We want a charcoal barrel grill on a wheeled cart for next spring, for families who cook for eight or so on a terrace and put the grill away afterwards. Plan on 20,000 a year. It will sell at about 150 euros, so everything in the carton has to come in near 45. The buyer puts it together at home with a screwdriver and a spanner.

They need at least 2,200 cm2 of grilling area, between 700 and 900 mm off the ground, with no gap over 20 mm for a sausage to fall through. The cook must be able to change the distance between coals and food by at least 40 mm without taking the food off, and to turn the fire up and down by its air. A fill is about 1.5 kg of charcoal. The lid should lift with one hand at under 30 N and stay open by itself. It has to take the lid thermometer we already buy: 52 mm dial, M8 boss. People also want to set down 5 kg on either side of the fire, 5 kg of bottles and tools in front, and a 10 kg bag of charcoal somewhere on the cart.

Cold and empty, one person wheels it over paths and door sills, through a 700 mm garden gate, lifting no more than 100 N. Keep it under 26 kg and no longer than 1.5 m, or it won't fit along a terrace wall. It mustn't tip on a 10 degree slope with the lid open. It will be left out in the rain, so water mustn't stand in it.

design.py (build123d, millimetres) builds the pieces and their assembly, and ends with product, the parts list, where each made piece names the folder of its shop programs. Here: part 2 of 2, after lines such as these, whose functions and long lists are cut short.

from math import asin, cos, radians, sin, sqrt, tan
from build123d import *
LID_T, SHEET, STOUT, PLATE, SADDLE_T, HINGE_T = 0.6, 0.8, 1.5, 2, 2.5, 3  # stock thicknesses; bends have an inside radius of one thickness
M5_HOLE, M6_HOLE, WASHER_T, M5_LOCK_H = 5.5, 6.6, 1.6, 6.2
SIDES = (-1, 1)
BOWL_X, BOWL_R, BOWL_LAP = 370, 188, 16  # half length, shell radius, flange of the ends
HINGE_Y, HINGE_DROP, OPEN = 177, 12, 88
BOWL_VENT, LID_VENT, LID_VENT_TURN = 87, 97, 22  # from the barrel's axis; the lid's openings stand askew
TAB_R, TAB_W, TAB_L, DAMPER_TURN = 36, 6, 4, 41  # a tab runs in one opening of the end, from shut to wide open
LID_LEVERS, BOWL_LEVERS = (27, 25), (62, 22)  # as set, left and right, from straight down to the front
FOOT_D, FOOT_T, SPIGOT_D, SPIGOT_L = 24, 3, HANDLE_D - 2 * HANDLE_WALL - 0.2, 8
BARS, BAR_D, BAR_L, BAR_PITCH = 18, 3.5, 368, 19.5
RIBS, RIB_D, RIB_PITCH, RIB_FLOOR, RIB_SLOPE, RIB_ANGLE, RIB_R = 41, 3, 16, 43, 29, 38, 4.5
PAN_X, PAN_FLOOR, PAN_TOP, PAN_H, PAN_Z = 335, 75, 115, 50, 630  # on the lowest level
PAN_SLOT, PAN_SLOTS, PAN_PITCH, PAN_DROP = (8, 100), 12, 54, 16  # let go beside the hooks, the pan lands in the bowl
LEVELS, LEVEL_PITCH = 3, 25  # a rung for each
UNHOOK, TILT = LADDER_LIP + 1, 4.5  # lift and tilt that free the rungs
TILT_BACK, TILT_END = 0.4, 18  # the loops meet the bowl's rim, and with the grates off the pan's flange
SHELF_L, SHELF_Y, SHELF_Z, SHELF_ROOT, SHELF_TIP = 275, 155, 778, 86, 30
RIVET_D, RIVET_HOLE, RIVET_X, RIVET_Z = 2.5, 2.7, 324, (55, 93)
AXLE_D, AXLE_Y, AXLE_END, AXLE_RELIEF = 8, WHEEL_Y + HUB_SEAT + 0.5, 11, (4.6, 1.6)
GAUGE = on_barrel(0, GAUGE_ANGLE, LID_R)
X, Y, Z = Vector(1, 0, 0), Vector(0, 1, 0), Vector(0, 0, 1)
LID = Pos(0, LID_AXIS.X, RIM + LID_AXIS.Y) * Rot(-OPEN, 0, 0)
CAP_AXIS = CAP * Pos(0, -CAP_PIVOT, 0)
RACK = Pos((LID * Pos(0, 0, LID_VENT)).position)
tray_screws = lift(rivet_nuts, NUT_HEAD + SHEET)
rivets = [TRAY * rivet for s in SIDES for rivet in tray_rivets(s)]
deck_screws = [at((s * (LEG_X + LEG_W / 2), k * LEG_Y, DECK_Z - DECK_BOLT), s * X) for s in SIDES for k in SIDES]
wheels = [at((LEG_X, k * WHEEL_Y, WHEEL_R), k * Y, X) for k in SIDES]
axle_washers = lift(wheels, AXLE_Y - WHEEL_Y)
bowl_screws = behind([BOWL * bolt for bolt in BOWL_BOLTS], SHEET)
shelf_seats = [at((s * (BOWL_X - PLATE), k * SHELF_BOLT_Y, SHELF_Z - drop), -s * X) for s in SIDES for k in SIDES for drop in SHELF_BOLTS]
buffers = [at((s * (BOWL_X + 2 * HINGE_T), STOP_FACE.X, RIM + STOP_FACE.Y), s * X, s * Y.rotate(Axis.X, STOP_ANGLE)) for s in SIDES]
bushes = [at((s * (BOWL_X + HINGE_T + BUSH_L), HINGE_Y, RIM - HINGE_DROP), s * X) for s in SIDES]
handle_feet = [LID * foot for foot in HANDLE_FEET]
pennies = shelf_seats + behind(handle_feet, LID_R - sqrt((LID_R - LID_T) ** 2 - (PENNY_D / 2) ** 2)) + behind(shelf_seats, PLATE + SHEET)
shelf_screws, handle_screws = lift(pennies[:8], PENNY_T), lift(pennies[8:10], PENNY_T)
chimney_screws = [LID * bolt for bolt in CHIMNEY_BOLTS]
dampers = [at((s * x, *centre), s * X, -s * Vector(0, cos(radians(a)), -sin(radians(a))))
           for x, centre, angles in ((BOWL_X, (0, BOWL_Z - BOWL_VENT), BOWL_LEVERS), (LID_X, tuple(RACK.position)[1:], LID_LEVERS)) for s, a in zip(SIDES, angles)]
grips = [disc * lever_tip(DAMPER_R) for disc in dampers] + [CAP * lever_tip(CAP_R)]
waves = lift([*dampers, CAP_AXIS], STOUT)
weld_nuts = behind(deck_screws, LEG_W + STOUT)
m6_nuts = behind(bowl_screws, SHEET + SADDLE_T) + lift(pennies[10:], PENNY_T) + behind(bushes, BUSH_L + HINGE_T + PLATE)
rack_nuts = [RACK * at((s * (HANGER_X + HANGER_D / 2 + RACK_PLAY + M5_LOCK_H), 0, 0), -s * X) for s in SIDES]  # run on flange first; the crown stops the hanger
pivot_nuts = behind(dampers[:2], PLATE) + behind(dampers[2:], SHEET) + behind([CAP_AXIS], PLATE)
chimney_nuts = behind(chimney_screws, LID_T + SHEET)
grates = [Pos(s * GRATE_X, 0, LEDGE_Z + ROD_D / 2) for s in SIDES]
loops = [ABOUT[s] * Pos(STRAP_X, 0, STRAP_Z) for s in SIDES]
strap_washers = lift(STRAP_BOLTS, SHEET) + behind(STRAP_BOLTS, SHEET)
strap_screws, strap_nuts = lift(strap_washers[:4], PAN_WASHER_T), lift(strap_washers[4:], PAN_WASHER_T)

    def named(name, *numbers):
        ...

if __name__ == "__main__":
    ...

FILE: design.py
    def span(name, first, last):
        return named(name, *range(first, last + 1))

    def axis(place):
        return Plane(place).z_dir

    def put(copy, way=None, travel=30):
        step = {"put": copy if isinstance(copy, list) else [copy]}
        return {**step, "from": way, "travel": travel} if way else step

    def fit(name, places, first=1, travel=20, then=()):
        """Each copy comes in along its own axis."""
        return [{"put": [f"{name}-{n}"], "path": [axis(place) * travel, *then]} for n, place in enumerate(places, first)]

    def hinge(name, on, moves, place, **more):
        return {"name": name, "type": "hinge", "on": on, "moves": moves, "at": place.position, "axis": axis(place), **more}

    def made(material, finish, *names):
        return {name: {"folder": name.lower().replace(" ", "_"), "material": material, "finish": finish} for name in names}

    def thread(male, d, pitch, start, end):
        return {"male": male, "d": d, "pitch": pitch, "from": [0, 0, start], "to": [0, 0, end]}

    BLACK, DARK = "#2b2b2e paint", "blackened steel"  # heat paint or powder; the dark steel is black zinc plate
    A2 = {"material": "stainless steel 304", "finish": "stainless steel"}  # unplated, for the fasteners in the coals
    pieces = {
        **made("steel DC01", BLACK, "Bowl shell", "Left bowl end", "Right bowl end", "Ledge", "Ladder", "Loop guide", "Left hinge plate", "Right hinge plate", "Lid shell", "Lid end",
               "Hinge lug", "Chimney flange", "Cap lug", "Chimney cap", "Saddle", "Bottom shelf", "Side shelf", "Tray", "Left tray end", "Right tray end"),
        **made("steel DC01", "black enamel", "Charcoal pan", "Loop strap"),
        **made("mild steel S235", BLACK, "Long front leg", "Long rear leg", "Short front leg", "Short rear leg", "Brace", "Chimney"),
        **made("mild steel S235", "chrome", "Grate bar", "Grate rod", "Rack rib", "Rack rail", "Rack hanger", "Lift loop", "Lift rung"),
        **made("mild steel S235", DARK, "Axle", "Hinge bush", "Leg sleeve"),
        **made("stainless steel 304", "stainless steel", "Handle", "Handle foot", "Damper"),
        **made("HDPE", "#232325 plastic", "Wheel"),
        **made("silicone", "#303032 plastic", "Grip", "Lid buffer"),
        **{f"Screw {size}": {"bought": f"ISO7045 {size}", "finish": DARK} for size in ("M6x12", "M6x16", "M6x30", "M6x50")},
        **{f"Screw {size}": {"bought": f"ISO7045 {size}", "finish": "zinc steel"} for size in ("M5x12", "M5x60")},
        **{f"Nut M{d}": {"bought": f"serrated flange nut M{d}, class 8, zinc plated, DIN 6923", "material": "steel, class 8", "finish": finish, "grams": grams,
                         "threads": [thread(False, d, pitch, 0, d)]} for d, pitch, grams, finish in ((5, 0.8, 2.1, "zinc steel"), (6, 1, 3.8, DARK))},
        **{f"Lock nut M{d}": {"bought": f"all-metal lock nut with flange M{d}, class 8, zinc plated, DIN 6927", "material": "steel, class 8", "finish": finish, "grams": grams,
                              "threads": [thread(False, d, pitch, 0, high)]} for d, pitch, high, grams, finish in ((5, 0.8, M5_LOCK_H, 2.3, "zinc steel"), (6, 1, 7.3, 4.2, DARK))},
        "Hinge washer": {"bought": "large or penny washer ISO7093 M6, 18 x 1.6, zinc steel", "material": "mild steel", "finish": DARK, "grams": 2.79},
        "Penny washer": {"bought": "large or penny washer M6, 25 x 1.5, zinc steel", "material": "mild steel", "finish": DARK, "grams": 5.4},
        "Pan screw": {"bought": "ISO7045 M5x12", **A2},
        "Pan nut": {"bought": "ISO4032 M5", **A2},
        "Pan washer": {"bought": "large washer ISO7093 M5, 15 x 1, stainless A2", **A2, "grams": 1.2},
        "Axle washer": {"bought": "ISO7089 M6", "finish": DARK},
        "Wave washer": {"bought": "DIN137 M5"},
        "Rivet": {"bought": f"RIVET {RIVET_D}x{2 * SHEET}", "finish": DARK},
        "Rivet nut": {"bought": "blind rivet nut M6, flat head, sheet 0.5-3, steel", "material": "zinc steel", "finish": "zinc steel", "grams": 4.28, "threads": [thread(False, 6, 1, -7.5, -14)]},
        "Weld nut M6": {"bought": "square weld nut M6, DIN 928, steel", "material": "mild steel", "finish": BLACK, "grams": 2.8, "threads": [thread(False, 6, 1, 0, 5)]},
        "Tube plug": {"bought": "tube end plug or cap, rubber plug for tube 40 x 20 x 1-2, moulded with a drain", "material": "rubber", "finish": "black plastic", "grams": 7.3},
        "Wing nut": {"bought": "wing nut, American form, M8, span 31, steel", "material": "mild steel", "finish": "zinc steel", "grams": 7, "threads": [thread(False, 8, 1.25, 0, 5.5)]},
        "Thermometer": {"bought": "bimetal lid thermometer, dial 52, 50 to 400 C, boss M8", "material": "stainless steel", "finish": "stainless steel", "grams": 35,
                        "threads": [thread(True, 8, 1.25, 0, -14)]},
    }
    pieces["Axle"]["threads"] = [thread(True, 6, 1, s * (AXLE_Y + AXLE_RELIEF[1]), s * (AXLE_Y + AXLE_END)) for s in SIDES]
    pieces["Handle foot"]["threads"] = [thread(False, 6, 1, 0, FOOT_T + SPIGOT_L)]

    HANDS = ((1, "left", -1), (2, "right", 1))
    LEG_PAIRS = {1: ("Long front leg-1", "Long rear leg-1"), 2: ("Short front leg-1", "Short rear leg-1")}
    DAMPERS = ("left inlet", "right inlet", "left outlet", "right outlet")
    rods = {n: span("Grate rod", 3 * n - 2, 3 * n) for n in (1, 2)}
    bars = {n: span("Grate bar", BARS * (n - 1) + 1, BARS * n) for n in (1, 2)}
    ribs = span("Rack rib", 1, RIBS)
    rungs = {n: span("Lift rung", LEVELS * (n - 1) + 1, LEVELS * n) for n in (1, 2)}
    lid_up = axis(LID)
    free, top_level = {"left loop": TILT, "right loop": TILT}, (LEVELS - 1) * LEVEL_PITCH
    shut_levers = (90, 0, OPEN - LID_VENT_TURN, OPEN - 90 + LID_VENT_TURN)  # each damper opens clockwise
    shut = {name: s * (lever - end) for name, s, lever, end in zip(DAMPERS, SIDES * 2, BOWL_LEVERS + LID_LEVERS, shut_levers)}
    wide_open = {name: angle - DAMPER_TURN for name, angle in shut.items()}
    ends = ("Left bowl end-1", "Right bowl end-1", "Lid end-1", "Lid end-2")

    # Sheet is spot welded to sheet, wire and nuts are resistance welded, all that joins a tube is TIG welded.
    welds = [("Bowl shell-1", other) for other in ("Left bowl end-1", "Right bowl end-1", "Ledge-1", "Ledge-2")]
    welds += [("Chimney-1", "Chimney flange-1"), ("Chimney-1", "Cap lug-1")]
    welds += [("Bottom shelf-1", nut) for nut in span("Weld nut M6", 1, 4)]
    for n, hand, s in HANDS:
        welds += [(leg, other) for leg in LEG_PAIRS[n] for other in (f"Saddle-{n}", *named("Brace", 2 * n - 1, 2 * n))]
        welds += [(f"{hand.title()} bowl end-1", other) for other in (f"Ladder-{n}", *named("Loop guide", 2 * n - 1, 2 * n), f"{hand.title()} hinge plate-1")]
        welds += [(f"Lid end-{n}", "Lid shell-1"), (f"Lid end-{n}", f"Hinge lug-{n}"), (f"Handle foot-{n}", "Handle-1")]
        welds += [(f"Lift loop-{n}", rung) for rung in rungs[n]]
        welds += [(a, b) for a in rods[n] for b in bars[n]] + [(f"Rack rail-{n}", b) for b in ribs] + [(f"Rack hanger-{n}", b) for b in ribs[::-s][:4]]
    presses = [(f"Tube plug-{n}", leg) for n, leg in enumerate(LEG_PAIRS[1] + LEG_PAIRS[2], 1)]
    presses += [(f"Grip-{n}", disc) for n, disc in enumerate([*span("Damper", 1, 4), "Chimney cap-1"], 1)]
    presses += [(f"Lid buffer-{n}", f"{hand.title()} hinge plate-1") for n, hand, s in HANDS]

    groups = []
    for n, hand, s in HANDS:
        front, rear = LEG_PAIRS[n]
        groups += [
            {"group": f"{hand} legs", "steps": [put(front), put(named("Brace", 2 * n - 1, 2 * n), Y), put(rear, Y), put(f"Saddle-{n}", Z),
                                                put(named("Tube plug", 2 * n - 1, 2 * n), -Z), put(named("Rivet nut", 2 * n - 1, 2 * n), -Y)]},
            {"group": f"{hand} loop", "steps": [put(f"Lift loop-{n}"), put(rungs[n], s * X)]},
            {"group": f"{hand} grate", "steps": [put(rods[n]), put(bars[n], Z)]}]
    groups += [{"group": f"bolt {n}", "steps": [put(f"Screw M6x50-{n}"), put(f"Leg sleeve-{n}", -axis(place), 60)]} for n, place in enumerate(deck_screws, 1)]
    groups += [{"group": name, "steps": [put(disc), *fit("Grip", grips[n - 1:n], n, 30)]}
               for n, (name, disc) in enumerate(zip((*DAMPERS, "cap"), [*span("Damper", 1, 4), "Chimney cap-1"]), 1)]

    groups += [
        {"group": "bowl", "steps": [put("Bowl shell-1"), put("Ledge-1", Y, 20), put("Ledge-2", -Y, 20), put("Left bowl end-1", -X), put("Right bowl end-1", X),
                                    put("Ladder-1", X), put("Ladder-2", -X), put(named("Loop guide", 1, 2), X), put(named("Loop guide", 3, 4), -X),
                                    put("Left hinge plate-1", -X), put("Right hinge plate-1", X)]},
        {"group": "bottom shelf", "steps": [put("Bottom shelf-1"), *fit("Weld nut M6", weld_nuts)]},
        {"group": "tray", "steps": [put("Tray-1"), put("Left tray end-1", -X), put("Right tray end-1", X), *fit("Rivet", rivets, travel=8)]},
        {"group": "chimney", "steps": [put("Chimney-1"), put("Chimney flange-1", -lid_up, 100), put("Cap lug-1", lid_up)]},
        {"group": "handle", "steps": [put("Handle-1"), put(named("Handle foot", 1, 2), -axis(handle_feet[0]))]},
        {"group": "rack", "steps": [put(named("Rack rail", 1, 2)), put(ribs, Z), put(named("Rack hanger", 1, 2), -Z, 60)]},
        {"group": "lid", "steps": [
            put("Lid shell-1"), put("Lid end-1", -X), put("Lid end-2", X), put("Hinge lug-1", -X), put("Hinge lug-2", X),
            put("@chimney", -lid_up, 330), *fit("Screw M5x12", chimney_screws, 4), *fit("Nut M5", chimney_nuts),
            put("@cap", lid_up), *fit("Wave washer", waves[4:], 5), *fit("Screw M5x12", waves[4:], 3), *fit("Lock nut M5", pivot_nuts[4:], 5, 330),
            put("@handle", axis(handle_feet[0])), *fit("Penny washer", handle_screws, 9), *fit("Screw M6x12", handle_screws, 7),
            put("Thermometer-1", axis(LID * GAUGE), 50), put("Wing nut-1", -axis(LID * GAUGE), 50),
            put("@left outlet", -X), put("@right outlet", X), *fit("Wave washer", waves[2:4], 3), *fit("Screw M5x60", waves[2:4], 1, 60),
            *fit("Lock nut M5", pivot_nuts[2:4], 3, 70), *fit("Lock nut M5", rack_nuts, 6, 30)]},
        {"group": "pan", "steps": [put("Charcoal pan-1"), put("@left loop", -X), put("@right loop", X), put("Loop strap-1", -X), put("Loop strap-2", X),
                                   *fit("Pan washer", strap_washers), *fit("Pan screw", strap_screws), *fit("Pan nut", strap_nuts)]},
    ]

    product = {
        "name": "Charcoal barrel grill",
        "yearly": 20000,
        "pieces": pieces,

        "bodies": {
            "frame": ["Bowl shell-1"],
            "lid": ["Lid shell-1", "Handle-1", "Thermometer-1", "Wing nut-1", "Chimney-1", "Chimney flange-1", "Cap lug-1", *named("Lid end", 1, 2), *named("Hinge lug", 1, 2),
                    *named("Handle foot", 1, 2), *named("Screw M6x12", 7, 8), *named("Screw M5x60", 1, 2), *span("Screw M5x12", 3, 5), *span("Wave washer", 3, 5),
                    *named("Nut M5", 1, 2), *span("Lock nut M5", 3, 7), *named("Penny washer", 9, 10)],
            "rack": [*ribs, *named("Rack rail", 1, 2), *named("Rack hanger", 1, 2)],
            "cap": ["Chimney cap-1", "Grip-5"],
            "pan": ["Charcoal pan-1", *named("Loop strap", 1, 2), *span("Pan washer", 1, 8), *span("Pan screw", 1, 4), *span("Pan nut", 1, 4)],
            **{name: [f"Damper-{n}", f"Grip-{n}"] for n, name in enumerate(DAMPERS, 1)},
            **{f"{hand} loop": [f"Lift loop-{n}", *rungs[n]] for n, hand, s in HANDS},
            **{f"{hand} grate": rods[n] + bars[n] for n, hand, s in HANDS},
            **{f"wheel {n}": [f"Wheel-{n}"] for n in (1, 2)},
        },
        "joins": [[*pair, "weld"] for pair in welds] + [[*pair, "press"] for pair in presses]
                 + [[f"Rivet nut-{n}", LEG_PAIRS[(n + 1) // 2][0], "crimp"] for n in range(1, 5)],
        "joints": [
            # The lid is swung by hand; past centre its weight holds it on either stop.
            hinge("lid", "frame", "lid", bushes[1], range=[0, OPEN], holds_by="hand"),
            # The rack is meant to swing: it hangs plumb by its two open hangers, and lifts off.
            hinge("rack", "lid", "rack", RACK * Rot(0, 90, 0), lifts_off=True, holds_by="hand"),
            hinge("cap", "lid", "cap", CAP_AXIS, holds_by=["Wave washer-5", "Chimney cap-1"]),
            *[hinge(name, "frame" if n < 3 else "lid", name, dampers[n - 1], range=[wide_open[name], shut[name]], holds_by=[f"Wave washer-{n}", f"Damper-{n}"])
              for n, name in enumerate(DAMPERS, 1)],
            *[hinge(f"wheel {n}", "frame", f"wheel {n}", wheels[n - 1]) for n in (1, 2)],
            # The grates only lie on the ledges, and are lifted off any way that clears the lid
            *[{"name": f"{hand} grate", "type": "slide", "on": "frame", "moves": f"{hand} grate", "at": grates[n - 1].position, "axis": Z.rotate(Axis.X, 5),
               "range": [0, 500], "loose": True} for n, hand, s in HANDS],
            # A rung of each loop lies in the hooks, at 0 and the two levels above; between levels the cook carries it by the tilted loops, which run between their guides
            {"name": "pan", "type": "slide", "on": "frame", "moves": "pan", "at": [0, 0, PAN_Z], "axis": Z, "range": [-PAN_DROP, 180], "comes_out": True, "after": free,
             "holds_by": ["Lift rung-1", "Ladder-1"]},
            *[hinge(f"{hand} loop", "pan", f"{hand} loop", loops[n - 1] * Rot(90, 0, 0), range=[-TILT_BACK, TILT_END], after={"pan": UNHOOK},
                    holds_by=[rungs[n][0], f"Ladder-{n}"]) for n, hand, s in HANDS],
        ],
        "stops": [{"joint": "lid", "at": 0, "between": ["Lid end-1", "Lid buffer-1"]}, {"joint": "lid", "at": OPEN, "between": ["Lid end-1", "Left bowl end-1"]},
                  *[{"joint": f"{hand} loop", "at": TILT_END, "between": [f"Lift loop-{n}", "Charcoal pan-1"]} for n, hand, s in HANDS],
                  *[{"joint": name, "at": state[name], "between": [f"Damper-{n}", end]} for n, (name, end) in enumerate(zip(DAMPERS, ends), 1) for state in (shut, wide_open)]],
        "order": [
            *groups,
            put("@left legs"), put("@bottom shelf", X), put("@right legs", X), *[put(f"@bolt {n}", axis(place), 60) for n, place in enumerate(deck_screws, 1)],
            put("Axle-1", -Y, 450), put("Wheel-1", -Y, 60), put("Wheel-2", Y, 60), *fit("Axle washer", axle_washers), *fit("Lock nut M6", axle_washers),
            put("@bowl", Z, 150), *fit("Screw M6x12", bowl_screws), *fit("Nut M6", m6_nuts[:6], 1, 12), *fit("Lid buffer", buffers),
            put("@left inlet", -X), put("@right inlet", X), *fit("Wave washer", waves[:2]), *fit("Screw M5x12", waves[:2]), *fit("Lock nut M5", pivot_nuts[:2]),
            put("@lid", Z, 100), *fit("Hinge bush", bushes), *fit("Hinge washer", bushes), *fit("Screw M6x30", bushes, travel=35),
            *[{"put": [f"Nut M6-{14 + n}"], "path": [-12 * s * X, -40 * Y, -20 * s * X, 100 * Z]} for n, hand, s in HANDS],
            put("Side shelf-1", -X, 60), put("Side shelf-2", X, 60), *fit("Penny washer", shelf_seats, 1, 35, [150 * Z]), *fit("Screw M6x16", shelf_seats, 5, 35, [150 * Z]),
            *fit("Penny washer", pennies[10:], 11), *fit("Nut M6", pennies[10:], 7),
            put("@tray", -Y), *fit("Screw M6x16", tray_screws, 1, 50, [100 * Z]),
            put("@pan", Z, 200), put("@left grate", Z, 80), put("@right grate", Z, 80),
            {"put": ["@rack"], "path": [60 * Z, -300 * Y]},
        ],
        "show": [
            {"move": {"pan": UNHOOK}, "seconds": 0.3},
            {"move": free, "seconds": 0.3},
            {"move": {"pan": top_level + UNHOOK}, "seconds": 0.6},
            {"move": dict.fromkeys(free, 0), "seconds": 0.3},
            {"move": {"pan": top_level}, "seconds": 0.3},
            {"move": {"lid": OPEN, "rack": -OPEN, **shut}, "seconds": 1.6},
            {"move": {**wide_open, "cap": 180}, "seconds": 1},
            {"move": {"lid": 0, "rack": 0}, "seconds": 1.6},
        ],
        "carries": [{"on": ["Bottom shelf-1"], "newtons": 100}, *[{"on": [name], "newtons": 50} for name in ("Side shelf-1", "Side shelf-2", "Tray-1")],
                    {"on": ["Charcoal pan-1"], "newtons": 30}, {"on": bars[1] + bars[2], "newtons": 60}, {"on": ribs, "newtons": 10}],
        "spec": {"grams": 23500,
                 "loads": [{"on": "Side shelf-1", "newtons": 75, "way": Z, "at": [-BOWL_X - SHELF_L, 0, SHELF_Z - SHELF_TIP / 2]}]},  # lifted to wheel it
    }
